**Background**

A maker of small desktop robot arms sells them through dealers to schools, training rooms and laboratories. The arm now lifts work with a suction cup, which fails on narrow, porous or round pieces. It needs a pneumatic two-finger gripper that fits in place of the cup. A precision machine shop will make 3,000 a year.

**Goals**

- Grip flat or round work, from thin sheet up to 24 mm wide.
- Grip with 8 N at the finger tips and carry 80 g by friction. Count on a friction coefficient of 0.15 and a safety factor of three.
- Centre the work on the wrist axis within 0.5 mm, whatever its width, so that existing programs still place it correctly.
- Move the fingers at 30 mm/s relative to each other.
- Let a dealer or teacher fit it with one ordinary hex key and no setting up.

**Constraints**

- Wrist: a plain round 6 mm shaft pointing down, with 12 mm free to hold. It turns ±90°.
- Air: one soft tube of 4 mm bore. The arm's pump gives either 35 kPa of suction or 40 kPa of pressure (45 kPa at most), switched by the arm. No electric lead is available at the tool.
- Size: at most 105 mm high, 120 mm wide with the fingers open, and 70 mm deep.
- Mass: at most 220 g, since the arm carries 500 g in all.
- Use: indoors on a clean desk, at room temperature.
- Making: no new dies or moulds for this product. Assembly is by hand at a bench.

The designer's answer:

**What the brief comes down to**

An 80 g piece weighs 0.78 N. With two faces at a friction of 0.15 and a factor of three, the grip must be 3 × 0.78 / (2 × 0.15) = 7.8 N, so the 8 N target has almost no slack. The supply is very weak: 35 kPa is only 0.035 N/mm². Friction in seals and guides therefore matters more than strength.

**Design decisions**

1. **The jaws slide; they don't swing.** Jaws pivoted 41 mm above the tips would each lean about 17° on 24 mm work. The faces would then form a 34° wedge, while friction of 0.15 holds only about 17°, and the work would squirt out. Two jaws on one 5 mm cross rod stay parallel. Each runs on two LM5 ball bushes, end to end in a sleeve on the jaw and left open because seals would take from the grip.

2. **Two links and a yoke centre the jaws.** Without a tie, the pair could drift along the rod. The yoke slides on an upright 5 mm stem and drops 4.7 mm as the jaws open. The links are 31 mm between centres and lean from 5° to 32°.

3. **The cylinder pulls jaw against jaw.**
   - Driving the yoke looks neat, but at 5° of lean each jaw gets only tan 5.2° / 2 = 0.045 of the thrust. 8 N would need about 177 N, or an 80 mm bore at 35 kPa.
   - A cylinder fixed to the frame would move one jaw by 13.75 mm and the other through the links, so its thrust would be shared and the grip halved.
   - With the cylinder on the right jaw and its rod on the left, the thrust reaches the tips without passing through the links.

4. **The cylinder lies behind the cross rod.** Upright under the wrist, its 49.5 mm would add to 41.5 of finger, 7 of carrier and 12 of shaft clamp: 110 mm, over the height limit. In line beyond the rod's end it would make the gripper over 130 mm wide when open. Behind, with its axis 28 mm from the cross rod, it fits all three limits as drawn.

5. **Suction grips and pressure opens, with a 20 mm bore.**
   - Area is π/4 × 20² = 314 mm², so suction gives 11.0 N. An estimated 0.8 N for seals and 0.2 N for guides leave 10.0 N.
   - A 16 mm bore gives 7.0 N before friction and fails. Catalogue cylinders also need 50 kPa or more to start.
   - Gripping on pressure would use the rod side: (314 − 28) × 0.040 = 11.4 N, no real gain, and it needs a rod seal with its own friction.
   - A return spring would oppose the grip, so there is none.
   - After a rest the seals stick, and some 2.1 N of friction leaves 8.9 N. An 18 mm bore would then leave only about 7 N. The 29 mm profile keeps 14.1 − 3.25 − 10 = 0.9 mm of wall beside the screw heads, plenty for 45 kPa, which stresses it by 0.045 × 10 / 0.9 = 0.5 MPa. The bore stops 1 mm short of the plug's seat, at an 18 mm ledge that the plug rests on; a trial must show that it bores round.

6. **The piston has to start easily.** Two light nitrile lip seals sit back to back, one for each direction of pressure, with a split PTFE band between them. The front of the cylinder is vented through a 2.5 mm hole. The bracket doubles as front cover and holds a sintered bronze rod bush.

7. **The cylinder must not become a second guide.** The rod's 3 mm neck lies in a 4 mm fork on the left jaw, free by 0.5 mm each way and 0.2 mm endways. Nothing needs aligning. The end play takes 0.2 mm off the opening.

8. **The fingers pinch on the wrist axis.** Below the carriers they narrow to 4 mm, centred on the stem, so the work hardly tilts. At the throat, 10 N × 20.5 mm on a section 4 × 5.7 mm gives 205 / 21.7 = 9.4 MPa, which is small against the yield of 6061-T6, about 276 MPa. A shallow hollow near the tips seats round work over 3.2 mm thick; thinner pieces go on the 2.8 mm of flat face below it. The tips meet before the piston's hub reaches the rear plug, with 1 mm to spare, so thin sheet gets the full force.

9. **Paired bearings stop the jaws from rolling.** On a single round rod each jaw could swing front to back. Each link eye holds two F693ZZ bearings with their ball rows 4 mm apart, and that stiffness holds the jaws upright, to an estimated 0.3 mm at the tips.

10. **Stem and centre block are one piece.** Only 3.5 mm of block lies above the cross rod, and it is the hinge of the rod's clamp. A stem pressed in there would loosen as the clamp flexed. With 3 N of tool and work hanging 30 mm off the axis, the stem sees 90 / 12.3 = 7 MPa.

11. **One coupling joins two shafts.** Its upper bore takes the 6 mm wrist shaft, its lower bore the 5 mm stem. A cross slit lets each half clamp by itself, so removing the gripper leaves the stem's clamp alone.

**How each piece is made at 3,000 a year**

- Jaws, yoke, bracket and rod lug: milled from 6061-T6, black anodised.
- Links: laser-cut from 6 mm 7075-T6, with eyes reamed to size.
- Coupling, rear plug and piston: turned from 6061-T6; the coupling is then drilled and slit.
- Stem and block: C45 key steel, 8 × 7; the stem is turned, induction-hardened and ground.
- Cross rod: cut from hardened shaft, 100 mm long, which leaves 1.25 mm beyond each pair of bushes when open.
- Cylinder body: sawn from stock 29 mm square cylinder profile in 6063-T6, so no die is needed, then bored, to 20 mm from the front and for the plug from the rear.
- Piston rod: turned and ground from 303 stainless.
- Barb: turned from brass and nickel plated.

**Bought parts**

Five LM5 ball bushes, eight F693ZZ bearings, the rod bush, two lip seals, the wear band, a 17 × 1 O-ring, a rubber bumper, a nylon gasket and thirteen M3 cap screws.

**Air line**

The arm's tube pushes on the one barb, whose ridges are 4.6 mm. It needs a loose loop for ±90° of wrist. At 30 mm/s the cylinder, bored to 20 mm, takes 314 × 30 = 9.4 ml/s, only 3.0 m/s through the barb's 2 mm bore.

**Order of assembly**

1. Fit the plug and O-ring in the cylinder body and roll the rim over them.
2. Fit band and seals to the piston, slip the bumper on the rod, and screw the two together with thread lock.
3. Push in the greased piston, screw on the bracket with its bush, add the barb, and test for leaks.
4. Bond the ball bushes into jaws and yoke, each jaw's pair lined up on a 5 mm shaft, and the bearings into the links.
5. Clamp the cross rod in the block; slide on yoke and jaws.
6. Fit the links. Tighten their four screws with the tips shut on the stem's axis.
7. Screw the cylinder's bracket to the right jaw. Slide the lug up over the rod's neck and screw it to the left jaw.
8. Clamp on the coupling.

For service, the cylinder comes off as a unit after four screws. The rolled rear plug is not meant to be reopened; the piston comes out at the front.

**Check against the brief**

| Target | Verdict |
|---|---|
| Work up to 24 mm, and thin sheet | Met: opens 27.3 mm, closes to zero |
| 8 N at the tips | Met by sum: 11.0 − 2.1 = 8.9 N after a rest, when the seals stick, and 10.0 N otherwise; to be tested |
| 80 g at a factor of three | Met by sum: 2 × 0.15 × 8.9 / 0.78 = 3.4 after a rest; to be tested |
| Centred within 0.5 mm | To be tested |
| 30 mm/s | To be tested with the arm's pump and tube |
| One hex key, no setting up | Partly met: one M3 screw and a 2.5 mm key, but on a round shaft the fingers' angle is set by eye. Question to the buyer: is that enough, or can the arm offer a face to square them against? |
| 6 mm shaft, ±90° of turn, 4 mm tube | Shaft and tube fit; the tube's loop over ±90° is to be tested |
| 105 high, 120 wide, 70 deep | Height and depth met: 93.7 and 60.3. Width met as drawn, 119.3 open, but its tolerances are still to be added up, see below |
| 220 g | Met by sum: 159 g of made pieces and 46 g of bought parts make 205 g; to be weighed |
| Air only, no electric lead | Met: one tube, no wiring |
| Clean desk, indoors | To be tested: the open ball bushes bear 37 N each against a rating of 206 N, see below, but their wear is still to be shown |
| No new dies or moulds | Met: stock profile and bought parts; the rest is machined or laser-cut |
| Assembly by hand at a bench | Not yet shown for the plug's rolled rim, whose tool and force must be worked out; the rest is screwed, bonded or pressed |

**Weak spots**

- At the full pull each jaw takes a tilt of 11.0 × √(41.5² + 28²) = 551 N·mm. By the catalogue's moment factor that would be about 690 N on a single bush, against a static rating of 206 N. Two bushes end to end bear 551 / 15 = 37 N each. The rod may still show tracks, so it needs a life test. A second rod with single bushes would share the load, at the price of mass and two bores to keep parallel, yet half of 690 N is still too much. The paired bushes and their longer rod make the gripper 119.3 mm wide when open, only 0.7 mm under the limit. The length tolerances and the rod's place in its clamp must fit into that; if they don't, the rod must give up some of its spare 1.25 mm.
- Centring is softest when shut: at 5° of lean, 0.06 mm of play at a pivot screw moves the tips about 0.3 mm. Hence the tightening rule in step 6.
- If suction fails, the work drops, and nothing in the model holds it. Question to the buyer: may it fall, or must the arm's air line keep the suction?

design.py (build123d, millimetres) builds the pieces and their assembly, and ends with product, the parts list, where each made piece names the folder of its shop programs.

FILE: design.py
"""Magician pneumatic gripper: two jaws on a cross rod, centred by a yoke and two links, driven by a compact cylinder."""

import math

from build123d import *


# ---- General
BREAK, FINE_BREAK = 0.3, 0.15  # broken edges and lead-ins; the fine one where a narrow shoulder bears
BOND_GAP = 0.02  # for retaining compound round ball bushes and bearings, whose thin rings a safe press would pinch
DRILL_POINT = 118
M3, M3_PITCH, M3_CLEAR = 3, 0.5, 3.4
M4, M4_PITCH = 4, 0.7
M5, M5_PITCH = 5, 0.8
HEAD_D, HEAD_H, HEAD_SEAT_D, KEY_AF, KEY_DEPTH = 5.5, 3, 6, 2.5, 1.6  # ISO 4762 M3 and its counterbore
SLIT = 0.8
OPENING = 27.5  # between the finger tips

# ---- Guides: LM5 ball bushes on ground 5 mm shafts; open ones, since seals would take from the grip
SHAFT_D = 5
BUSH_D, BUSH_L = 10, 15
BUSH_GROOVE_D, BUSH_GROOVE_W, BUSH_GROOVE_SPAN = 9.6, 1.1, 10.2
BUSH_END_D = 8
BUSH_LIP = 0.5  # the shoulder at the bottom of each seat
BUSH_SEAT_D = BUSH_D + BOND_GAP
ROD_L, ROD_CHAMFER = 100, 0.4
ROD_Z = 41.5  # cross rod over the finger tips

# ---- Linkage: two F693ZZ flanged bearings in each eye, whose ball rows, 4 apart, keep the jaws from rolling about the cross rod
UPPER_X, LOWER_X, LOWER_Z = 6.8, 9.6, -14
LINK_L, LINK_EYE_D, LINK_W, LINK_FILLET = 31, 10, 4, 5
LINK_T = 6
BEARING_D, BEARING_W, FLANGE_D, FLANGE_T = 8, 4, 9.5, 0.9
BEARING_SEAT_D = BEARING_D + BOND_GAP
INNER_RING_D, SHIELD_BORE, SHIELD_D, SHIELD_SINK, RING_EDGE = 4.6, 4.7, 7, 0.2, 0.1
PIVOT_BOSS_D, PIVOT_BOSS_H = INNER_RING_D, 0.3  # bears on the inner ring alone
PIVOT_TAP, PIVOT_DRILL = 4.8, 5.6
PIVOT_STACK = 2 * BEARING_W
LINK_LEAN = math.degrees(math.asin((LOWER_X - UPPER_X) / LINK_L))
LINK_LEAN_OPEN = math.degrees(math.asin((LOWER_X + OPENING / 2 - UPPER_X) / LINK_L))
UPPER_Z = LOWER_Z + LINK_L * math.cos(math.radians(LINK_LEAN))
YOKE_DROP = LINK_L * (math.cos(math.radians(LINK_LEAN)) - math.cos(math.radians(LINK_LEAN_OPEN)))
YOKE_H = 10

# ---- Jaw: x from the grip face, z from the cross rod
JAW_IN, JAW_OUT, JAW_TOP, JAW_KNEE = 4.5, 14, 7, -6.5
JAW_T = 13  # carriers and yoke, front to back
SLEEVE_D, SLEEVE_END = 12, 29  # round the jaw's two ball bushes; it clears the heads of the ear's screws
JAW_BEVEL, FINGER_Z = 2, -20.5  # the carrier's top edge, and its step down to the finger
FINGER_T = 4  # narrow, so that the tips pinch the work on the stem's axis
TIP_R, TIP_ANGLE = 4, 67  # the flank is one arc that leaves the tip at this angle
THROAT_Z, FINGER_RELIEF = -21, 0.6
NOTCH_Z, NOTCH_R, NOTCH_DEPTH = -35, 5, 1.6
EAR_BACK, EAR_BOTTOM = 13, -9  # rear extension that takes the bracket or the lug
EAR_SCREW_Y, EAR_SCREW_Z = 9, (3, -5)

# ---- Stem and centre block, from DIN 6880 key steel 8 x 7; one piece, since the 3.5 of block over the cross rod is the clamp's hinge, and would let a pressed stem go
BLOCK_W, BLOCK_TOP, BLOCK_BOTTOM, BLOCK_SCREW_Z, BLOCK_EDGE_R = 7, 6, -10, -5, 0.3
BLOCK_T, STEM_FILLET = 8, 0.5
STEM_FREE = 21.2  # from the block to the coupling
STEM_CLAMPED = 11  # up to the web in the coupling
STEM_TOP = BLOCK_TOP + STEM_FREE + STEM_CLAMPED

# ---- Coupling
COUPLING_D, COUPLING_L, COUPLING_CHAMFER = 20, 25, 0.4
COUPLING_TURN = -27  # as clamped on the stem
CLAMP_SPAN, CLAMP_OFFSET, CLAMP_SEAT = 16, 6, 4.5
SERVO_SHAFT_D = 6  # H7 for the wrist servo's shaft
CROSS_SLIT_PAST, CLAMP_HINGE = 2.5, 4
RECESS_D, RECESS_DEPTH = 11, 1.5  # leaves 1.3 over the yoke's bush with the jaws shut
SERVO_SHAFT_L = (COUPLING_L + SLIT) / 2
CLAMP_Z = [(COUPLING_L + side * CLAMP_SPAN) / 2 for side in (-1, 1)]

# ---- Cylinder: z along its rod, 0 at the front face, port toward +x
# Its barrel is the stock profile of compact cylinders (29 square, holes on a 20 square), bored out to 20. A catalogue cylinder needs 50 kPa or more to start, and the pump sucks 35.
CYL_W, CYL_CORNER, CYL_END = 29, 2.2, 55.5
CYL_X, CYL_Y = 6, 28  # front face from the stem, axis behind the cross rod
CYL_L = CYL_END - CYL_X
CHANNEL_W = 7
CHANNEL_FLOOR_W, CHANNEL_DEPTH, PROFILE_R = 10, 3.5, 0.5  # dovetail for a reed switch
BORE_D, MOUTH_D, MOUTH_L = 20, 20.8, 1.1  # the mouth's 20 degree cone leads the seals' lips in
MOUNT_PITCH, MOUNT_D, MOUNT_SEAT_D, MOUNT_SEAT_DEPTH = 20, 3.5, 6.5, 15
PLUG_SEAT_D, PLUG_D, PLUG_L, RIM_T, RIM_W = 19, 18.96, 2.6, 0.3, 0.45  # the barrel's rim is rolled over the plug
PLUG_RING_D, PLUG_CORD, PLUG_GROOVE_D, PLUG_GROOVE_W = 17, 1, 17.4, 1.3  # 19% of squeeze
PLUG_DEPTH = RIM_T + PLUG_L
LEDGE_D, LEDGE_T = 18, 1  # the plug stops on it; a seat wider than the bore would leave too little wall beside the screw heads
PORT_AT = 5.5  # from the rear face
PORT_TAP = 4.2  # M5 x 0.8
PORT_Z = PORT_AT - CYL_L
PILOT_D, PILOT_H = 19.95, 2.5  # of the bracket, which is also the front cover
VENT_D, VENT_AT = 2.5, 6.8  # the rod side breathes through the bracket
ROD_BUSH_D, ROD_BUSH_OVER, ROD_BUSH_L, ROD_PASSAGE_D = 8, 0.03, 6, 6.5  # a stock sintered bush, r7 outside in an H7 seat
BUMPER_BORE, BUMPER_D, BUMPER_T = 5.3, 10, 1  # a rubber M5 washer, stretched on the rod

# ---- Piston: two lip seals back to back, the front one for suction and the rear one for pressure, and the wear band between them
PISTON_D, PISTON_LAND = 19.6, 0.8
HUB_D, HUB_L = 8, 3.8  # ends 1 off the plug with the jaws shut, and keeps the rear lip ahead of the port
SEAL_GROOVE_D, SEAL_GROOVE_W, SEAL_H = 14, 3, 2.55  # for pneumatic U-cups 20 x 14 x 2.55
SEAL_HEEL, SEAL_HEEL_PLAY, LIP_T, LIP_TIP, LIP_OVER = 0.9, 0.25, 0.5, 0.3, 0.2  # each lip presses with about 1 N, and suction adds 1.8 N to one
BAND_GROOVE_D, BAND_T, BAND_W, BAND_GROOVE_W = 17.9, 1, 1.5, 1.6  # the band has 0.1 of play in the bore at least
BAND_AT = 2 * PISTON_LAND + SEAL_GROOVE_W
PISTON_L = 2 * BAND_AT + BAND_GROOVE_W
PISTON_GROOVES = [(PISTON_LAND, SEAL_GROOVE_W, SEAL_GROOVE_D), (BAND_AT, BAND_GROOVE_W, BAND_GROOVE_D), (PISTON_L - PISTON_LAND - SEAL_GROOVE_W, SEAL_GROOVE_W, SEAL_GROOVE_D)]
PISTON_AT = PILOT_H + BUMPER_T + OPENING  # its front face with the jaws shut
PISTON_ROD_D, PISTON_ROD_PLAY, ROD_SEAT_L = 6, 0.04, 2
STUD_L, STUD_RELIEF_D, STUD_RELIEF_W, STUD_TAP, STUD_DRILL = 6.5, 3, 1.4, 7.6, 8.8

# ---- Barb for a soft tube of 4 mm bore
BARB_AF, BARB_HEX_H, BARB_L, BARB_TURN = 7, 3, 8, 8
BARB_CROWN_D, BARB_CROWN_ANGLE = 6.8, 30
BARB_RIDGE_D, BARB_NECK_D, BARB_TIP_D, BARB_RIDGES, BARB_LAND = 4.6, 4, 3.2, (1.5, 4.7), 0.3
BARB_BORE, BARB_STUD_L, BARB_RELIEF_D, BARB_RELIEF_W, GASKET_T = 2, 3.8, 3.9, 1.2, 1

# ---- Cylinder bracket and rod lug, drawn in the cylinder's axes
BRACKET_W, BRACKET_T = 26, CYL_X
BRACKET_R, BRACKET_EDGE_R, BRACKET_FILLET = 3, 1, 3.5
TONGUE_EDGE, TONGUE_R = 3, 1.5  # beside the ear's screws
LUG_BOSS_D, LUG_BOSS_H = 9.5, 1.5
LUG_T, LUG_END_R, LUG_FOOT_L = 5, 5.5, 7
NECK_D, FORK_W, NECK_END_PLAY, ROD_HEAD_L = 3, 4, 0.2, 2  # floating joint: the rod's neck lies in the lug's fork, free by 0.5 each way and 1.9 degrees
NECK_END = ROD_SEAT_L + PISTON_AT + CYL_X + JAW_IN + LUG_T  # from the rod's shoulder in the piston
NECK_START = NECK_END - LUG_T - LUG_BOSS_H - NECK_END_PLAY
PISTON_ROD_L = NECK_END + ROD_HEAD_L
EAR_SCREWS = [(z, EAR_SCREW_Y - CYL_Y) for z in EAR_SCREW_Z]
MOUNT_HOLES = [(a * MOUNT_PITCH / 2, b * MOUNT_PITCH / 2) for a, b in ((1, 1), (-1, 1), (-1, -1), (1, -1))]
MOUNT_SCREWS = MOUNT_HOLES[::2]

ON_BASE = (Align.CENTER, Align.CENTER, Align.MIN)
UNDER_TOP = (Align.CENTER, Align.CENTER, Align.MAX)


def point_length(d):
    return d / 2 / math.tan(math.radians(DRILL_POINT / 2))


def turned(*points):
    """Half section (radius, z) of a round piece."""
    with BuildSketch(Plane.XZ) as half:
        Polygon(*points, align=None)
    return half.sketch


def bore(d, length, mouth=BREAK):
    """Cutter from z = 0 down: a bore with its lead-in."""
    r = d / 2
    with BuildPart(mode=Mode.PRIVATE) as cutter:
        revolve(turned((0, 0), (r + mouth, 0), (r, -mouth), (r, -length), (0, -length)), Axis.Z)
    return cutter.part


def blind_thread(d, pitch, tapped, drilled):
    """Cutter from z = 0 down: the thread, the core hole under it and the drill's point."""
    core = d - pitch
    with BuildPart(mode=Mode.PRIVATE) as cutter:
        revolve(turned((0, 0), (d / 2, 0), (d / 2, -tapped), (core / 2, -tapped), (core / 2, -drilled), (0, -drilled - point_length(core))), Axis.Z)
    return cutter.part


def bush_seat(width):
    """Cutter from z = 0 down through that width: the seat of a ball bush, and the lip that it stops on."""
    with BuildPart(mode=Mode.PRIVATE) as cutter:
        add(bore(BUSH_SEAT_D, width - BUSH_LIP))
        Cylinder(BUSH_END_D / 2, width, align=UNDER_TOP)
    return cutter.part


def round_edges(part, d):
    return part.edges().filter_by(GeomType.CIRCLE).filter_by(lambda e: abs(2 * e.radius - d) < 1e-4)


# ---------------------------------------------------------------- Frame


def make_coupling():
    """Rigid clamp coupling, on z = 0: slit along -x, screw heads toward -y."""
    with BuildPart() as coupling:
        Cylinder(COUPLING_D / 2, COUPLING_L, align=ON_BASE)
        chamfer(round_edges(coupling, COUPLING_D), COUPLING_CHAMFER)
        with Locations((0, 0, COUPLING_L)):
            add(bore(SERVO_SHAFT_D, SERVO_SHAFT_L), mode=Mode.SUBTRACT)
        Cylinder(RECESS_D / 2, RECESS_DEPTH, align=ON_BASE, mode=Mode.SUBTRACT)
        with Locations(Plane.YX.offset(-RECESS_DEPTH)):
            add(bore(SHAFT_D, STEM_CLAMPED - RECESS_DEPTH), mode=Mode.SUBTRACT)
        screws = [(-CLAMP_OFFSET, z) for z in CLAMP_Z]
        for d, start, way in ((HEAD_SEAT_D, CLAMP_SEAT, 1), (M3_CLEAR, 0, 1), (M3, 0, -1)):
            with BuildSketch(Plane.XZ.offset(start)):
                with Locations(*screws):
                    Circle(d / 2)
            extrude(amount=way * COUPLING_D / 2, mode=Mode.SUBTRACT)
        with Locations((COUPLING_D / 2 - CLAMP_HINGE, 0, 0)):
            Box(COUPLING_D, SLIT, COUPLING_L, align=(Align.MAX, Align.CENTER, Align.MIN), mode=Mode.SUBTRACT)
        with Locations((0, CROSS_SLIT_PAST, COUPLING_L / 2)):
            Box(COUPLING_D + 2, COUPLING_D, SLIT, align=(Align.CENTER, Align.MAX, Align.CENTER), mode=Mode.SUBTRACT)
    return coupling.part


def make_stem_and_block():
    """The yoke's guide, and under it the slit clamp for the cross rod; origin on the rod's axis."""
    with BuildPart() as stem:
        with BuildSketch(Plane.XY.offset(BLOCK_BOTTOM)):
            RectangleRounded(BLOCK_W, BLOCK_T, BLOCK_EDGE_R)
        extrude(amount=BLOCK_TOP - BLOCK_BOTTOM)
        Cylinder(SHAFT_D / 2, STEM_TOP, align=ON_BASE)
        fillet(round_edges(stem, SHAFT_D).sort_by(Axis.Z)[0], STEM_FILLET)
        chamfer(round_edges(stem, SHAFT_D).sort_by(Axis.Z)[-1], BREAK)
        with Locations(Plane.YZ.offset(BLOCK_W / 2)):
            add(bore(SHAFT_D, BLOCK_W), mode=Mode.SUBTRACT)
        for d, way in ((M3_CLEAR, 1), (M3, -1)):
            with BuildSketch(Plane.XZ):
                with Locations((0, BLOCK_SCREW_Z)):
                    Circle(d / 2)
            extrude(amount=way * BLOCK_T / 2, mode=Mode.SUBTRACT)
        Box(BLOCK_W, SLIT, -BLOCK_BOTTOM, align=UNDER_TOP, mode=Mode.SUBTRACT)
    return stem.part


def make_cross_rod():
    with BuildPart() as rod:
        Cylinder(SHAFT_D / 2, ROD_L)
        chamfer(rod.edges().filter_by(GeomType.CIRCLE), ROD_CHAMFER)
    return rod.part


# ---------------------------------------------------------------- Linkage


def yoke_outline():
    with BuildSketch(Plane.XZ) as outline:
        SlotCenterToCenter(2 * UPPER_X, YOKE_H)
    return outline.sketch


def make_yoke():
    with BuildPart() as yoke:
        extrude(yoke_outline(), amount=JAW_T / 2, both=True)
        chamfer([e for f in yoke.faces().filter_by(Axis.Y) for e in f.edges()], BREAK)
        with Locations((0, 0, YOKE_H / 2)):
            add(bush_seat(YOKE_H), mode=Mode.SUBTRACT)
        with Locations(Plane.XZ.offset(JAW_T / 2 + PIVOT_BOSS_H)):
            with GridLocations(2 * UPPER_X, 0, 2, 1):
                Cylinder(PIVOT_BOSS_D / 2, PIVOT_BOSS_H, align=UNDER_TOP)
                add(blind_thread(M3, M3_PITCH, PIVOT_TAP, PIVOT_DRILL), mode=Mode.SUBTRACT)
    return yoke.part


def link_outline():
    with BuildSketch() as outline:
        with GridLocations(0, LINK_L, 1, 2):
            Circle(LINK_EYE_D / 2)
        Rectangle(LINK_W, LINK_L)
        fillet(outline.vertices().filter_by(lambda v: abs(abs(v.X) - LINK_W / 2) < 1e-4), LINK_FILLET)
    return outline.sketch


def make_link():
    """Along y, on z = 0. In each eye the front bearing stops on its flange, and the rear one on the front one."""
    with BuildPart() as link:
        extrude(link_outline(), amount=LINK_T)
        with GridLocations(0, LINK_L, 1, 2):
            Hole(BEARING_SEAT_D / 2)
        chamfer(round_edges(link, BEARING_SEAT_D), BREAK)
    return link.part


def jaw_outline():
    tip_centre = Vector(0, TIP_R - ROD_Z)
    tip_end = tip_centre + Vector(0, -TIP_R).rotate(Axis.Z, TIP_ANGLE)
    with BuildSketch(Plane.XZ) as outline:
        with BuildLine():
            Polyline((0, -ROD_Z), (0, NOTCH_Z), (FINGER_RELIEF, NOTCH_Z), (FINGER_RELIEF, THROAT_Z), (JAW_IN, THROAT_Z), (JAW_IN, JAW_TOP), (JAW_OUT, JAW_TOP), (JAW_OUT, JAW_KNEE))
            tip = RadiusArc((0, -ROD_Z), tip_end, -TIP_R)
            TangentArc(tip_end, (JAW_OUT, JAW_KNEE), tangent=tip % 1)
        make_face()
        with Locations((0, THROAT_Z)):
            Circle(JAW_IN, mode=Mode.SUBTRACT)
        with Locations((NOTCH_DEPTH - NOTCH_R, NOTCH_Z)):
            Circle(NOTCH_R, mode=Mode.SUBTRACT)
    return outline.sketch


def jaw(seat, mirrored):
    """Carrier and finger in one; the ear behind it has its seat at x = seat."""
    with BuildPart() as piece:
        extrude(jaw_outline(), amount=JAW_T / 2, both=True)
        with Locations((0, 0, FINGER_Z)):
            with GridLocations(0, FINGER_T + JAW_T, 1, 2):
                Box(2 * JAW_OUT, JAW_T, ROD_Z, align=UNDER_TOP, mode=Mode.SUBTRACT)
        chamfer(piece.faces().sort_by(Axis.Y)[0].edges(), BREAK)
        with BuildSketch(Plane.YZ):
            Polygon((-JAW_T / 2, JAW_TOP), (-JAW_T / 2, JAW_TOP - JAW_BEVEL), (JAW_BEVEL - JAW_T / 2, JAW_TOP), align=None)
        extrude(amount=JAW_OUT, mode=Mode.SUBTRACT)
        with BuildSketch(Plane.XZ.offset(-JAW_T / 2)):
            add(Plane.XZ.to_local_coords(jaw_outline()))
            with Locations((seat, EAR_BOTTOM)):
                Rectangle(JAW_OUT, JAW_TOP - EAR_BOTTOM, align=Align.MIN, mode=Mode.INTERSECT)
        extrude(amount=EAR_BACK - JAW_T / 2, dir=(0, 1, 0))
        with Locations(Plane.YZ.offset(SLEEVE_END)):
            Cylinder(SLEEVE_D / 2, SLEEVE_END - JAW_OUT, align=UNDER_TOP)
            add(bush_seat(SLEEVE_END - JAW_IN), mode=Mode.SUBTRACT)
        with Locations(Plane.YZ.offset(JAW_OUT)):
            with Locations(*[(EAR_SCREW_Y, z) for z in EAR_SCREW_Z]):
                CounterBoreHole(M3_CLEAR / 2, HEAD_SEAT_D / 2, HEAD_H, JAW_OUT - seat)
        with Locations(Plane.XZ.offset(JAW_T / 2 + PIVOT_BOSS_H)):
            with Locations((LOWER_X, LOWER_Z)):
                Cylinder(PIVOT_BOSS_D / 2, PIVOT_BOSS_H, align=UNDER_TOP)
                add(blind_thread(M3, M3_PITCH, PIVOT_TAP, PIVOT_DRILL), mode=Mode.SUBTRACT)
        if mirrored:
            mirror(about=Plane.YZ, mode=Mode.REPLACE)
    return piece.part


def make_right_jaw():
    return jaw(CYL_X, mirrored=False)


def make_left_jaw():
    return jaw(JAW_IN + LUG_T, mirrored=True)


def tongue(length):
    """The end of bracket and lug that lies on a jaw's ear, its edge against the jaw's back."""
    with BuildSketch() as outline:
        with Locations((sum(EAR_SCREW_Z) / 2, JAW_T / 2 - CYL_Y)):
            RectangleRounded(max(EAR_SCREW_Z) - min(EAR_SCREW_Z) + 2 * TONGUE_EDGE, length, TONGUE_R, align=(Align.CENTER, Align.MIN))
    return outline.sketch


def bracket_outline():
    with BuildSketch() as outline:
        Rectangle(BRACKET_W, BRACKET_W)
        fillet(outline.vertices().group_by(Axis.Y)[-1], BRACKET_R)
        fillet(outline.vertices().group_by(Axis.Y)[0], BRACKET_EDGE_R)
        add(tongue(CYL_Y - JAW_T / 2))
        fillet(outline.vertices().filter_by(lambda v: abs(v.Y + BRACKET_W / 2) < 1e-4 and abs(v.X) < MOUNT_PITCH / 2), BRACKET_FILLET)
    return outline.sketch


def make_cylinder_bracket():
    """Carries the cylinder on the right jaw and shuts its front end: the pilot enters the bore and holds the rod bush. That side is vented, so a rod seal would only take from the thrust."""
    with BuildPart() as bracket:
        extrude(bracket_outline(), amount=BRACKET_T)
        Cylinder(PILOT_D / 2, PILOT_H, align=UNDER_TOP)
        chamfer(bracket.faces().sort_by(Axis.Z)[0].edges(), BREAK)
        Hole(ROD_PASSAGE_D / 2)
        with Locations(Plane.YX.offset(PILOT_H)):
            add(bore(ROD_BUSH_D, ROD_BUSH_L), mode=Mode.SUBTRACT)
        with Locations((-VENT_AT, 0)):
            Hole(VENT_D / 2)
        with Locations(*MOUNT_SCREWS, *EAR_SCREWS):
            Hole(M3 / 2)
    return bracket.part


def lug_outline():
    foot_end = JAW_T / 2 - CYL_Y + LUG_FOOT_L
    corners = [(max(EAR_SCREW_Z) + TONGUE_EDGE, foot_end), (min(EAR_SCREW_Z) - TONGUE_EDGE, foot_end)]
    with BuildSketch() as outline:
        with BuildLine():
            touch = [Vector(LUG_END_R, 0).rotate(Axis.Z, math.degrees(math.atan2(y, x) + side * math.acos(LUG_END_R / math.hypot(x, y)))) for (x, y), side in zip(corners, (1, -1))]
            Polyline(touch[0], *corners, touch[1])
            ThreePointArc(touch[1], (0, LUG_END_R), touch[0])
        make_face()
        with BuildSketch(mode=Mode.ADD):
            add(tongue(2 * LUG_FOOT_L))
            split(bisect_by=Plane.XZ.offset(-foot_end))
    return outline.sketch


def make_rod_lug():
    """The left jaw's fork, open toward +x: the rod's head pulls on its outer face, and the rod's shoulder pushes on its boss."""
    with BuildPart() as lug:
        extrude(lug_outline(), amount=LUG_T)
        Cylinder(LUG_BOSS_D / 2, LUG_BOSS_H, align=UNDER_TOP)
        with BuildSketch():
            SlotCenterPoint((LUG_END_R, 0), (0, 0), FORK_W)
        extrude(amount=LUG_T, both=True, mode=Mode.SUBTRACT)
        with Locations(*EAR_SCREWS):
            Hole(M3 / 2)
    return lug.part


# ---------------------------------------------------------------- Cylinder


def cylinder_profile():
    """The extruded section, without its holes: a dovetail channel in each side but that of the port."""
    half, floor = CYL_W / 2, CYL_W / 2 - CHANNEL_DEPTH
    with BuildSketch() as profile:
        Rectangle(CYL_W, CYL_W)
        chamfer(profile.vertices(), CYL_CORNER)
        with PolarLocations(0, 3, start_angle=90, angular_range=270):
            Polygon((half, -CHANNEL_W / 2), (half, CHANNEL_W / 2), (floor, CHANNEL_FLOOR_W / 2), (floor, -CHANNEL_FLOOR_W / 2), align=None, mode=Mode.SUBTRACT)
        fillet(profile.vertices(), PROFILE_R)
    return profile.sketch


def make_cylinder_body():
    """The plug lies between a shoulder and the rolled rim."""
    seat, ledge, wall = PLUG_SEAT_D / 2, LEDGE_D / 2, BORE_D / 2
    rear = [(wall, PLUG_DEPTH + LEDGE_T), (ledge, PLUG_DEPTH + LEDGE_T), (ledge, PLUG_DEPTH), (seat, PLUG_DEPTH), (seat, RIM_T), (seat - RIM_W, RIM_T), (seat - RIM_W, 0), (0, 0)]
    with BuildPart() as body:
        extrude(cylinder_profile(), amount=-CYL_L)
        revolve(turned((0, 0), (MOUTH_D / 2, 0), (wall, -MOUTH_L), *[(r, depth - CYL_L) for r, depth in rear]), Axis.Z, mode=Mode.SUBTRACT)
        with Locations(Plane.YX.offset(CYL_L)):
            with Locations(*MOUNT_HOLES):
                CounterBoreHole(MOUNT_D / 2, MOUNT_SEAT_D / 2, MOUNT_SEAT_DEPTH)
        with Locations(Plane.YZ.offset(CYL_W / 2)):
            with Locations((0, PORT_Z)):
                CounterBoreHole((M5 - M5_PITCH) / 2, M5 / 2, PORT_TAP, CYL_W / 2)
    return body.part


def make_rear_plug():
    """The same either way round."""
    with BuildPart() as plug:
        Cylinder(PLUG_D / 2, PLUG_L, align=UNDER_TOP)
        chamfer(round_edges(plug, PLUG_D), FINE_BREAK)
        with Locations((0, 0, -(PLUG_L + PLUG_GROOVE_W) / 2)):
            add(make_ring(PLUG_GROOVE_D, PLUG_D + 1, PLUG_GROOVE_W), mode=Mode.SUBTRACT)
    return plug.part


def make_piston():
    """Front face on z = 0. The rod is centred in its seat and screwed in with thread lock; the hole is blind, so no air passes."""
    with BuildPart() as piston:
        Cylinder(PISTON_D / 2, PISTON_L, align=UNDER_TOP)
        chamfer(round_edges(piston, PISTON_D), FINE_BREAK)
        Cylinder(HUB_D / 2, PISTON_L + HUB_L, align=UNDER_TOP)
        chamfer(round_edges(piston, HUB_D).sort_by(Axis.Z)[0], BREAK)
        with BuildSketch(Plane.XZ):
            for start, width, root in PISTON_GROOVES:
                with Locations((root / 2, -start)):
                    Rectangle(PISTON_D / 2, width, align=(Align.MIN, Align.MAX))
        revolve(axis=Axis.Z, mode=Mode.SUBTRACT)
        add(bore(PISTON_ROD_D, ROD_SEAT_L), mode=Mode.SUBTRACT)
        with Locations((0, 0, -ROD_SEAT_L)):
            add(blind_thread(M4, M4_PITCH, STUD_TAP, STUD_DRILL), mode=Mode.SUBTRACT)
    return piston.part


def make_piston_rod():
    """z = 0 at the shoulder that the piston is screwed against; its neck lies in the lug's fork, and its head outside it."""
    r, neck, stud, relief = (PISTON_ROD_D - PISTON_ROD_PLAY) / 2, NECK_D / 2, M4 / 2, STUD_RELIEF_D / 2
    with BuildPart() as rod:
        revolve(
            turned(
                (0, -STUD_L), (relief, -STUD_L), (stud, stud - relief - STUD_L), (stud, -STUD_RELIEF_W), (relief, -STUD_RELIEF_W), (relief, 0), (r, 0),
                (r, NECK_START - BREAK), (r - BREAK, NECK_START), (neck, NECK_START), (neck, NECK_END), (r, NECK_END),
                (r, PISTON_ROD_L - BREAK), (r - BREAK, PISTON_ROD_L), (0, PISTON_ROD_L),
            ),
            Axis.Z,
        )
    return rod.part


def barb_nipple():
    """(radius, z) from the tip down to the hexagon."""
    ridge, neck = BARB_RIDGE_D / 2, BARB_NECK_D / 2
    points = [(BARB_TIP_D / 2, BARB_HEX_H + BARB_L)]
    for z in sorted(BARB_RIDGES, reverse=True):
        z += BARB_HEX_H
        points += [(ridge, z + BARB_LAND), (ridge, z), (neck, z - 2 * BARB_LAND)]
    return [*points, (neck, BARB_HEX_H)]


def make_barb():
    """M5 x 0.8 hose barb, z = 0 under its hexagon."""
    corner, crown, stud, neck = BARB_AF / math.sqrt(3) + 0.1, BARB_CROWN_D / 2, M5 / 2, BARB_RELIEF_D / 2
    with BuildPart() as barb:
        with BuildSketch(Plane.XY.offset(-BARB_STUD_L)):
            RegularPolygon(BARB_AF / 2, 6, major_radius=False)
        extrude(amount=BARB_STUD_L + BARB_HEX_H + BARB_L)
        revolve(
            turned(
                (0, BARB_HEX_H + BARB_L), *barb_nipple(), (crown, BARB_HEX_H), (corner, BARB_HEX_H - (corner - crown) * math.tan(math.radians(BARB_CROWN_ANGLE))), (corner, 0),
                (neck, 0), (neck, -BARB_RELIEF_W), (stud, -BARB_RELIEF_W), (stud, stud - neck - BARB_STUD_L), (neck, -BARB_STUD_L), (0, -BARB_STUD_L),
            ),
            Axis.Z, mode=Mode.INTERSECT,
        )
        Hole(BARB_BORE / 2)
    return barb.part


# ---------------------------------------------------------------- Bought parts


def make_cap_screw(length):
    """ISO 4762 M3."""
    with BuildPart() as screw:
        Cylinder(HEAD_D / 2, HEAD_H, align=ON_BASE)
        Cylinder(M3 / 2, length, align=UNDER_TOP)
        ends = screw.edges().filter_by(GeomType.CIRCLE).sort_by(Axis.Z)
        chamfer([ends[0], ends[-1]], BREAK)
        with BuildSketch(Plane.XY.offset(HEAD_H)):
            RegularPolygon(KEY_AF / 2, 6, major_radius=False)
        extrude(amount=-KEY_DEPTH, mode=Mode.SUBTRACT)
    return screw.part


def make_ring(inside, outside, height):
    with BuildPart() as ring:
        Cylinder(outside / 2, height, align=ON_BASE)
        Hole(inside / 2)
    return ring.part


def make_ball_bush():
    """LM5, on z = 0, with its two circlip grooves and its sunk end rings."""
    with BuildPart() as bush:
        Cylinder(BUSH_D / 2, BUSH_L, align=ON_BASE)
        chamfer(round_edges(bush, BUSH_D), BREAK)
        Hole(SHAFT_D / 2)
        for side in (-1, 1):
            with Locations((0, 0, (BUSH_L + side * (BUSH_GROOVE_SPAN - BUSH_GROOVE_W) - BUSH_GROOVE_W) / 2)):
                add(make_ring(BUSH_GROOVE_D, BUSH_D + 1, BUSH_GROOVE_W), mode=Mode.SUBTRACT)
            with Locations((0, 0, (1 + side) * BUSH_L / 2)):
                Cylinder(BUSH_END_D / 2, 2 * BREAK, mode=Mode.SUBTRACT)
    return bush.part


def make_bearing_inner():
    return make_ring(M3, INNER_RING_D, BEARING_W)


def make_bearing_outer():
    """F693ZZ with its shields, on z = 0, flange up."""
    gap, shield, r, flange, under = SHIELD_BORE / 2, SHIELD_D / 2, BEARING_D / 2, FLANGE_D / 2, BEARING_W - FLANGE_T
    with BuildPart() as ring:
        revolve(
            turned(
                (gap, SHIELD_SINK), (shield, SHIELD_SINK), (shield, 0), (r - RING_EDGE, 0), (r, RING_EDGE), (r, under), (flange, under),
                (flange, BEARING_W - RING_EDGE), (flange - RING_EDGE, BEARING_W), (shield, BEARING_W), (shield, BEARING_W - SHIELD_SINK), (gap, BEARING_W - SHIELD_SINK),
            ),
            Axis.Z,
        )
    return ring.part


def make_o_ring(inside, cord):
    with BuildPart() as ring:
        Torus((inside + cord) / 2, cord / 2)
    return ring.part


def make_piston_seal():
    """U-cup with its heel on z = 0 and its lips free, as moulded."""
    sides = []
    for wall, way in ((BORE_D / 2, 1), (SEAL_GROOVE_D / 2, -1)):
        heel, lip = wall - way * SEAL_HEEL_PLAY, wall + way * LIP_OVER
        sides.append([(heel, 0), (heel, SEAL_HEEL), (lip, SEAL_H - LIP_TIP), (lip - way * LIP_TIP, SEAL_H), (heel - way * LIP_T, SEAL_HEEL)])
    with BuildPart() as seal:
        revolve(turned(*sides[0], *reversed(sides[1])), Axis.Z)
    return seal.part


def make_wear_band():
    """Split ring, sprung into its groove."""
    with BuildPart() as band:
        add(make_ring(BAND_GROOVE_D, BAND_GROOVE_D + 2 * BAND_T, BAND_W))
        Box(BORE_D, SLIT, BAND_W, align=(Align.MIN, Align.CENTER, Align.MIN), mode=Mode.SUBTRACT)
    return band.part


if __name__ == "__main__":
    screw_6, screw_8, screw_10, screw_12, screw_40 = (make_cap_screw(length) for length in (6, 8, 10, 12, 40))
    link, bush, inner, outer, seal = make_link(), make_ball_bush(), make_bearing_inner(), make_bearing_outer(), make_piston_seal()

    FORWARD, RIGHTWARD, LEFTWARD, FLIPPED = (90, 0, 0), (0, 90, 0), (0, -90, 0), (180, 0, 0)
    centre = Location((0, 0, ROD_Z))
    coupling = centre * Location((0, 0, BLOCK_TOP + STEM_FREE), (0, 0, COUPLING_TURN))
    cylinder = centre * Location((CYL_X, CYL_Y, 0), LEFTWARD)
    plug = cylinder * Pos(0, 0, PLUG_DEPTH - CYL_L)
    piston = cylinder * Pos(0, 0, -PISTON_AT)
    lug = cylinder * Pos(0, 0, CYL_X + JAW_IN)
    port = centre * Location((CYL_END - PORT_AT, CYL_Y, CYL_W / 2))
    pivot_points = [(x, -JAW_T / 2 - PIVOT_BOSS_H, ROD_Z + z) for x, z in ((UPPER_X, UPPER_Z), (-UPPER_X, UPPER_Z), (LOWER_X, LOWER_Z), (-LOWER_X, LOWER_Z))]
    pivots = [Location(p, FORWARD) for p in pivot_points]
    bearings = [pivot * Location((0, 0, BEARING_W), turn) for turn in ((0, 0, 0), FLIPPED) for pivot in pivots]  # the front four, then the rear four
    link_hang = Pos(0, -LINK_L / 2, PIVOT_STACK - FLANGE_T - LINK_T)

    assembly = Compound(children=[
        centre * make_stem_and_block(),  # Stem and block-1
        centre * Rot(*RIGHTWARD) * make_cross_rod(),  # Cross rod-1
        centre * Location((0, -BLOCK_T / 2, BLOCK_SCREW_Z), FORWARD) * screw_8,  # Block screw with thread lock-1
        coupling * make_coupling(),  # Coupling-1
        *[coupling * Location((-CLAMP_OFFSET, -CLAMP_SEAT, z), FORWARD) * screw_10 for z in CLAMP_Z],  # Coupling screw
        centre * Pos(0, 0, UPPER_Z) * make_yoke(),  # Yoke-1
        centre * make_right_jaw(),  # Right jaw-1
        centre * make_left_jaw(),  # Left jaw-1
        centre * Location((JAW_IN + BUSH_LIP, 0, 0), RIGHTWARD) * bush,  # Ball bush-1
        centre * Location((-JAW_IN - BUSH_LIP, 0, 0), LEFTWARD) * bush,  # Ball bush-2
        centre * Pos(0, 0, UPPER_Z - YOKE_H / 2 + BUSH_LIP) * bush,  # Ball bush-3
        centre * Location((JAW_IN + BUSH_LIP + BUSH_L, 0, 0), RIGHTWARD) * bush,  # Ball bush-4
        centre * Location((-JAW_IN - BUSH_LIP - BUSH_L, 0, 0), LEFTWARD) * bush,  # Ball bush-5
        pivots[0] * Rot(0, 0, LINK_LEAN) * link_hang * link,  # Link-1
        pivots[1] * Rot(0, 0, -LINK_LEAN) * link_hang * link,  # Link-2
        *[place * inner for place in bearings],  # Bearing inner ring
        *[place * outer for place in bearings],  # Bearing outer ring
        *[pivot * Pos(0, 0, PIVOT_STACK) * screw_12 for pivot in pivots],  # Pivot screw with thread lock
        cylinder * make_cylinder_bracket(),  # Cylinder bracket-1
        *[centre * Location((JAW_OUT - HEAD_H, EAR_SCREW_Y, z), RIGHTWARD) * screw_10 for z in EAR_SCREW_Z],  # Bracket screw with thread lock
        lug * make_rod_lug(),  # Rod lug-1
        *[centre * Location((HEAD_H - JAW_OUT, EAR_SCREW_Y, z), LEFTWARD) * screw_6 for z in EAR_SCREW_Z],  # Lug screw with thread lock
        cylinder * make_cylinder_body(),  # Cylinder body-1
        *[cylinder * Location((x, y, MOUNT_SEAT_DEPTH - CYL_L), FLIPPED) * screw_40 for x, y in MOUNT_SCREWS],  # Cylinder screw with thread lock
        plug * make_rear_plug(),  # Rear plug-1
        plug * Pos(0, 0, -PLUG_L / 2) * make_o_ring(PLUG_RING_D, PLUG_CORD),  # Cover O-ring-1
        cylinder * Pos(0, 0, -PILOT_H) * make_ring(PISTON_ROD_D, ROD_BUSH_D + ROD_BUSH_OVER, ROD_BUSH_L),  # Rod bush-1
        piston * Pos(0, 0, -ROD_SEAT_L) * make_piston_rod(),  # Piston rod-1
        piston * make_piston(),  # Piston-1
        piston * Pos(0, 0, -PISTON_LAND - SEAL_GROOVE_W) * seal,  # Piston seal-1
        piston * Location((0, 0, PISTON_LAND + SEAL_GROOVE_W - PISTON_L), FLIPPED) * seal,  # Piston seal-2
        piston * Pos(0, 0, -(PISTON_L + BAND_W) / 2) * make_wear_band(),  # Wear band-1
        piston * make_ring(BUMPER_BORE, BUMPER_D, BUMPER_T),  # Bumper-1
        port * make_ring(M5, BARB_AF, GASKET_T),  # Barb gasket-1
        port * Location((0, 0, GASKET_T), (0, 0, 30 - BARB_TURN)) * make_barb(),  # Barb-1
    ])

    def copies(name, *numbers):
        return [f"{name}-{n}" for n in numbers]

    def pair(*pivots):
        return [n + rear for n in pivots for rear in (0, 4)]

    def pivot_parts(*pivots):
        return copies("Bearing inner ring", *pair(*pivots)) + copies("Pivot screw with thread lock", *pivots)

    def put(names, way, travel):
        return {"put": names if isinstance(names, list) else [names], "from": way, "travel": travel}

    def bearings_in(*pivots):
        return [put([f"Bearing outer ring-{n}", f"Bearing inner ring-{n}"], FRONT if n in pivots else BACK, 8) for n in sorted(pair(*pivots))]

    ALUMINIUM, BLACK, GENERAL = "aluminium 6061-T6", "black anodised", "ISO 2768-mK"
    RIGHT, LEFT, FRONT, BACK, UP, DOWN = [1, 0, 0], [-1, 0, 0], [0, -1, 0], [0, 1, 0], [0, 0, 1], [0, 0, -1]
    clamp_way = [math.sin(math.radians(COUPLING_TURN)), -math.cos(math.radians(COUPLING_TURN)), 0]
    swing = LINK_LEAN_OPEN - LINK_LEAN
    barb_mouth = [CYL_END - PORT_AT, CYL_Y, ROD_Z + CYL_W / 2 + GASKET_T + BARB_HEX_H + BARB_L - 1]
    rear_chamber = [CYL_END - PORT_AT, CYL_Y, ROD_Z + (BORE_D + HUB_D) / 4]
    front_chamber = [CYL_X + PISTON_AT / 2, CYL_Y, ROD_Z + (BORE_D + PISTON_ROD_D) / 4]
    vent_mouth = [CYL_X - BRACKET_T + 1, CYL_Y, ROD_Z - VENT_AT]

    product = {
        "name": "Dobot Magician pneumatic two-finger gripper",
        "yearly": 3000,
        "part_of": "Dobot Magician robot arm",
        "stands": False,
        "mounted": ["Coupling-1"],
        "pieces": {
            "Coupling": {"folder": "coupling", "material": ALUMINIUM, "finish": "polished aluminium"},
            "Stem and block": {"folder": "stem_and_block", "material": "steel C45", "finish": "#92978c steel"},  # the block is phosphated and the stem ground bright
            "Cross rod": {"folder": "cross_rod", "material": "hardened shaft steel", "finish": "chrome"},
            "Yoke": {"folder": "yoke", "material": ALUMINIUM, "finish": BLACK},
            "Link": {"folder": "link", "material": "aluminium 7075-T6", "finish": BLACK},
            "Right jaw": {"folder": "right_jaw", "material": ALUMINIUM, "finish": BLACK},
            "Left jaw": {"folder": "left_jaw", "material": ALUMINIUM, "finish": BLACK},
            "Cylinder bracket": {"folder": "cylinder_bracket", "material": ALUMINIUM, "finish": BLACK},
            "Rod lug": {"folder": "rod_lug", "material": ALUMINIUM, "finish": BLACK},
            "Cylinder body": {"folder": "cylinder_body", "material": "aluminium 6063-T6", "finish": "anodised aluminium", "set": True,
                              "threads": [{"male": False, "d": M5, "pitch": M5_PITCH, "from": [CYL_W / 2, 0, PORT_Z], "to": [CYL_W / 2 - PORT_TAP, 0, PORT_Z]}]},
            "Rear plug": {"folder": "rear_plug", "material": ALUMINIUM, "finish": "aluminium"},
            "Piston": {"folder": "piston", "material": ALUMINIUM, "finish": "aluminium",
                       "threads": [{"male": False, "d": M4, "pitch": M4_PITCH, "from": [0, 0, -ROD_SEAT_L], "to": [0, 0, -ROD_SEAT_L - STUD_TAP]}]},
            "Piston rod": {"folder": "piston_rod", "material": "stainless steel 303", "finish": "polished steel",
                           "threads": [{"male": True, "d": M4, "pitch": M4_PITCH, "from": [0, 0, -STUD_RELIEF_W], "to": [0, 0, -STUD_L]}]},
            "Barb": {"folder": "barb", "material": "brass C360", "finish": "nickel",
                     "threads": [{"male": True, "d": M5, "pitch": M5_PITCH, "from": [0, 0, -BARB_RELIEF_W], "to": [0, 0, -BARB_STUD_L]}]},
            "Ball bush": {"bought": "LM5 linear ball bearing 5x10x15", "material": "bearing steel 100Cr6", "finish": "polished steel", "grams": 4},
            "Bearing inner ring": {"bought": "F693ZZ flanged ball bearing 3x8x4", "material": "bearing steel 100Cr6", "finish": "polished steel", "grams": 0.2},
            "Bearing outer ring": {"bought": "F693ZZ flanged ball bearing 3x8x4", "material": "bearing steel 100Cr6", "finish": "polished steel", "grams": 0.7},
            "Rod bush": {"bought": "oiled sintered bronze bush 6x8x6", "material": "sintered bronze", "finish": "bronze"},
            "Cover O-ring": {"bought": "ORING 17x1", "material": "rubber NBR"},
            "Piston seal": {"bought": "low-friction pneumatic lip seal (U-cup) 20x14x2.55, NBR 70 Shore A, greased", "material": "rubber NBR", "finish": "black rubber"},
            "Wear band": {"bought": "split PTFE guide ring 1.5x1 (+0/-0.05) for a 20 bore", "material": "PTFE", "finish": "white plastic", "flexible": True},
            "Bumper": {"bought": "NBR rubber washer 5.3x10x1", "material": "rubber NBR", "finish": "black rubber"},
            "Barb gasket": {"bought": "nylon sealing washer 5x7x1", "material": "PA6", "finish": "white plastic"},
            "Coupling screw": {"bought": "ISO4762 M3x10", "finish": "blackened steel"},
            "Block screw with thread lock": {"bought": "ISO4762 M3x8", "finish": "blackened steel"},
            "Bracket screw with thread lock": {"bought": "ISO4762 M3x10", "finish": "blackened steel"},
            "Lug screw with thread lock": {"bought": "ISO4762 M3x6", "finish": "blackened steel"},
            "Pivot screw with thread lock": {"bought": "ISO4762 M3x12", "finish": "#5c5f5a steel"},
            "Cylinder screw with thread lock": {"bought": "ISO4762 M3x40", "finish": "blackened steel"},
        },
        "bodies": {
            "frame": ["Stem and block-1", "Cross rod-1", "Block screw with thread lock-1", "Coupling-1", *copies("Coupling screw", 1, 2)],
            "right jaw": [
                "Right jaw-1", "Ball bush-1", "Ball bush-4", *pivot_parts(3), "Cylinder bracket-1", *copies("Bracket screw with thread lock", 1, 2), "Cylinder body-1", *copies("Cylinder screw with thread lock", 1, 2),
                "Rear plug-1", "Cover O-ring-1", "Rod bush-1", "Barb gasket-1", "Barb-1",
            ],
            "left jaw": [
                "Left jaw-1", "Ball bush-2", "Ball bush-5", *pivot_parts(4), "Rod lug-1", *copies("Lug screw with thread lock", 1, 2),
                "Piston rod-1", "Piston-1", *copies("Piston seal", 1, 2), "Wear band-1", "Bumper-1",
            ],
            "yoke": ["Yoke-1", "Ball bush-3", *pivot_parts(1, 2)],
            "right link": ["Link-1", *copies("Bearing outer ring", *pair(1, 3))],
            "left link": ["Link-2", *copies("Bearing outer ring", *pair(2, 4))],
        },
        "joins": [  # the glue is anaerobic retaining compound
            ["Cross rod-1", "Stem and block-1", "clamp"],
            ["Stem and block-1", "Coupling-1", "clamp"],
            ["Ball bush-1", "Right jaw-1", "glue"],
            ["Ball bush-2", "Left jaw-1", "glue"],
            ["Ball bush-3", "Yoke-1", "glue"],
            ["Ball bush-4", "Right jaw-1", "glue"],
            ["Ball bush-5", "Left jaw-1", "glue"],
            *[[f"Bearing outer ring-{n}", f"Link-{2 - n % 2}", "glue"] for n in pair(1, 2, 3, 4)],
            ["Rod bush-1", "Cylinder bracket-1", "press"],
            ["Cylinder body-1", "Rear plug-1", "stake"],
        ],
        "joints": [
            {"name": "right slide", "type": "slide", "on": "frame", "moves": "right jaw", "at": [JAW_IN + BUSH_LIP + BUSH_L / 2, 0, ROD_Z], "axis": RIGHT, "range": [0, OPENING / 2]},
            # The left jaw runs on the cross rod as the right one does; it is listed on the cylinder that drives it
            {"name": "grip", "type": "slide", "on": "right jaw", "moves": "left jaw", "at": [CYL_X + PILOT_H, CYL_Y, ROD_Z], "axis": LEFT, "range": [0, OPENING]},
            {"name": "yoke slide", "type": "slide", "on": "frame", "moves": "yoke", "at": [0, 0, ROD_Z + UPPER_Z], "axis": DOWN, "range": [0, YOKE_DROP]},
            {"name": "right pivot", "type": "hinge", "on": "yoke", "moves": "right link", "at": pivot_points[0], "axis": FRONT, "range": [0, swing]},
            {"name": "left pivot", "type": "hinge", "on": "yoke", "moves": "left link", "at": pivot_points[1], "axis": BACK, "range": [0, swing]},
        ],
        "loops": [
            {"between": ["right link", "right jaw"], "at": pivot_points[2], "axis": FRONT},
            {"between": ["left link", "left jaw"], "at": pivot_points[3], "axis": FRONT},
        ],
        "stops": [
            {"joint": "grip", "at": 0, "between": ["Left jaw-1", "Right jaw-1"]},
            {"joint": "grip", "at": OPENING, "between": ["Bumper-1", "Cylinder bracket-1"]},
        ],
        # Supply: air only, through one tube on the barb. Tube, valve and pump belong to the arm; the gripper has no electric part.
        # The rating is that of the gripping stroke: 35 kPa of suction on 314 mm2 give 11 N, of which seals (0.8 N) and guides (0.2 N) leave 10 N at the tips. 40 kPa (45 at most) open the jaws with the peak of 11.6 N.
        "drives": [{"joint": "grip", "by": ["Cylinder body-1", "Piston-1"], "rated": 10, "peak": 11.6, "speed": 30}],
        "tools": [{"on": "Right jaw-1", "at": [0, 0, 1.5], "payload_kg": 0.08}],
        "order": [
            put("Stem and block-1", UP, 20),
            put("Cross rod-1", RIGHT, 60),
            put("Block screw with thread lock-1", FRONT, 14),
            {"group": "yoke", "steps": [put("Yoke-1", UP, 20), put("Ball bush-3", UP, 15)]},
            put("@yoke", UP, 32),
            {"group": "right jaw", "steps": [put("Right jaw-1", UP, 20), put("Ball bush-1", RIGHT, 30), put("Ball bush-4", RIGHT, 15)]},
            put("@right jaw", RIGHT, 55),
            {"group": "left jaw", "steps": [put("Left jaw-1", UP, 20), put("Ball bush-2", LEFT, 30), put("Ball bush-5", LEFT, 15)]},
            put("@left jaw", LEFT, 55),
            {"group": "right link", "steps": [put("Link-1", FRONT, 10), *bearings_in(1, 3)]},
            put("@right link", FRONT, 12),
            put(copies("Pivot screw with thread lock", 1, 3), FRONT, 16),
            {"group": "left link", "steps": [put("Link-2", FRONT, 10), *bearings_in(2, 4)]},
            put("@left link", FRONT, 12),
            put(copies("Pivot screw with thread lock", 2, 4), FRONT, 16),  # all four are tightened with the tips shut on the stem's axis
            {"group": "cylinder", "steps": [
                put("Cylinder body-1", UP, 30),
                {"group": "plug", "steps": [put("Rear plug-1", RIGHT, 10), put("Cover O-ring-1", RIGHT, 6)]},
                put("@plug", RIGHT, 6),
                {"group": "piston", "steps": [
                    put("Piston-1", RIGHT, 10), put("Wear band-1", RIGHT, 12), put("Piston seal-1", LEFT, 6), put("Piston seal-2", RIGHT, 10),
                    {"group": "rod", "steps": [put("Piston rod-1", LEFT, 10), put("Bumper-1", RIGHT, 12)]},
                    put("@rod", LEFT, 12),
                ]},
                put("@piston", LEFT, 48),
                {"group": "bracket", "steps": [put("Cylinder bracket-1", LEFT, 10), put("Rod bush-1", RIGHT, 8)]},
                put("@bracket", LEFT, 22),
                put(copies("Cylinder screw with thread lock", 1, 2), RIGHT, 56),
                put("Barb gasket-1", UP, 6),
                put("Barb-1", UP, 8),
            ]},
            put("@cylinder", BACK, 12),
            put(copies("Bracket screw with thread lock", 1, 2), RIGHT, 48),
            put("Rod lug-1", DOWN, 18),
            put(copies("Lug screw with thread lock", 1, 2), LEFT, 14),
            put("Coupling-1", UP, 16),
            put(copies("Coupling screw", 1, 2), clamp_way, 16),
        ],
        "show": [
            {"move": {"grip": OPENING}, "seconds": 1.5},
            {"move": {"grip": 0}, "seconds": 1.5},
            {"move": {"grip": OPENING}, "seconds": 1.5},
            {"move": {"grip": 0}, "seconds": 1.5},
        ],
        "tolerances": {
            **{name: {"general": GENERAL, "features": [
                {"at": [side * JAW_OUT / 2, 0, 0], "size": "H7"},
                {"at": [side * LOWER_X, 1 - JAW_T / 2, LOWER_Z], "position": 0.05},
                {"at": [side * (JAW_IN + 1), JAW_T / 2, LOWER_Z], "place": 0.05},
                {"at": [side * seat, EAR_SCREW_Y, sum(EAR_SCREW_Z) / 2], "place": 0.05},
            ]} for name, side, seat in (("Right jaw", 1, CYL_X), ("Left jaw", -1, JAW_IN + LUG_T))},
            "Stem and block": {"general": GENERAL, "features": [{"at": [0, SHAFT_D / 2, 0], "size": "H9", "position": 0.05}]},
            "Yoke": {"general": GENERAL, "features": [{"at": [0, 0, 0], "size": "H7"}, *[{"at": [side * UPPER_X, 1 - JAW_T / 2, 0], "position": 0.05} for side in (-1, 1)]]},
            "Link": {"general": GENERAL, "features": [{"at": [0, side * LINK_L / 2, LINK_T / 2], "size": "H7", "position": 0.05} for side in (-1, 1)]},
            "Cylinder bracket": {"general": GENERAL, "features": [
                {"at": [0, PILOT_D / 2, -PILOT_H / 2], "size": "h8"},
                {"at": [0, 0, 0], "d": ROD_BUSH_D, "size": "H7", "position": 0.05},
                {"at": [0, JAW_T / 2 - CYL_Y, BRACKET_T / 2], "place": 0.05},
            ]},
            "Rod lug": {"general": GENERAL, "features": [
                {"at": [0, JAW_T / 2 - CYL_Y, LUG_T / 2], "place": 0.05},
                {"at": [-FORK_W, 0, -LUG_BOSS_H], "place": 0.05},
                {"at": [-FORK_W, 0, LUG_T], "place": 0.05},
            ]},
            "Cylinder body": {  # after anodising
                "general": GENERAL, "datums": [[CYL_W / 2 - CHANNEL_DEPTH, 0, 0], [BORE_D / 2, 0, -CYL_L / 2]],
                "features": [{"at": [0, 0, -CYL_L / 2], "d": BORE_D, "size": "H8", "ra": 0.4}, {"at": [0, 0, PLUG_DEPTH / 2 - CYL_L], "d": PLUG_SEAT_D, "size": "H8"}],
            },
            "Rear plug": {"general": "ISO 2768-fH", "features": [{"at": [d / 2, 0, z], "size": "h8"} for d, z in ((PLUG_D, -2 * FINE_BREAK), (PLUG_GROOVE_D, -PLUG_L / 2))]},
            "Piston": {"general": "ISO 2768-fH", "features": [
                {"at": [0, 0, -ROD_SEAT_L / 2], "d": PISTON_ROD_D, "size": "H8"},
                *[{"at": [root / 2, 0, -start - width / 2], "size": "h8", "position": 0.05, "ra": 1.6} for start, width, root in PISTON_GROOVES],
            ]},
            "Piston rod": {"general": "ISO 2768-fH", "features": [
                {"at": [(PISTON_ROD_D - PISTON_ROD_PLAY) / 2, 0, NECK_START / 2], "size": "h7", "ra": 0.4},
                *[{"at": [FORK_W / 2, 0, z], "place": 0.04} for z in (NECK_START, NECK_END)],
            ]},
        },
        "spec": {
            "size": [105.5, None, 93.7],
            "grams": 205,
            "work": [{"drive": "grip", "by": "fluid", "out": "grip", "travel": OPENING, "newtons": 10, "rated": 11}],  # the gripping stroke, at 35 kPa of suction
            "loads": [{"in": "Cylinder body-1", "bar": 0.45}, {"joint": "grip", "newtons": 14.2}],
            "flows": [
                *[{"of": "air", "bar": bar, "in": barb_mouth, "out": rear_chamber, "bore": BARB_BORE} for bar in (0.4, -0.35)],
                {"of": "air", "bar": 0, "in": vent_mouth, "out": front_chamber, "bore": VENT_D},
            ],
        },
    }
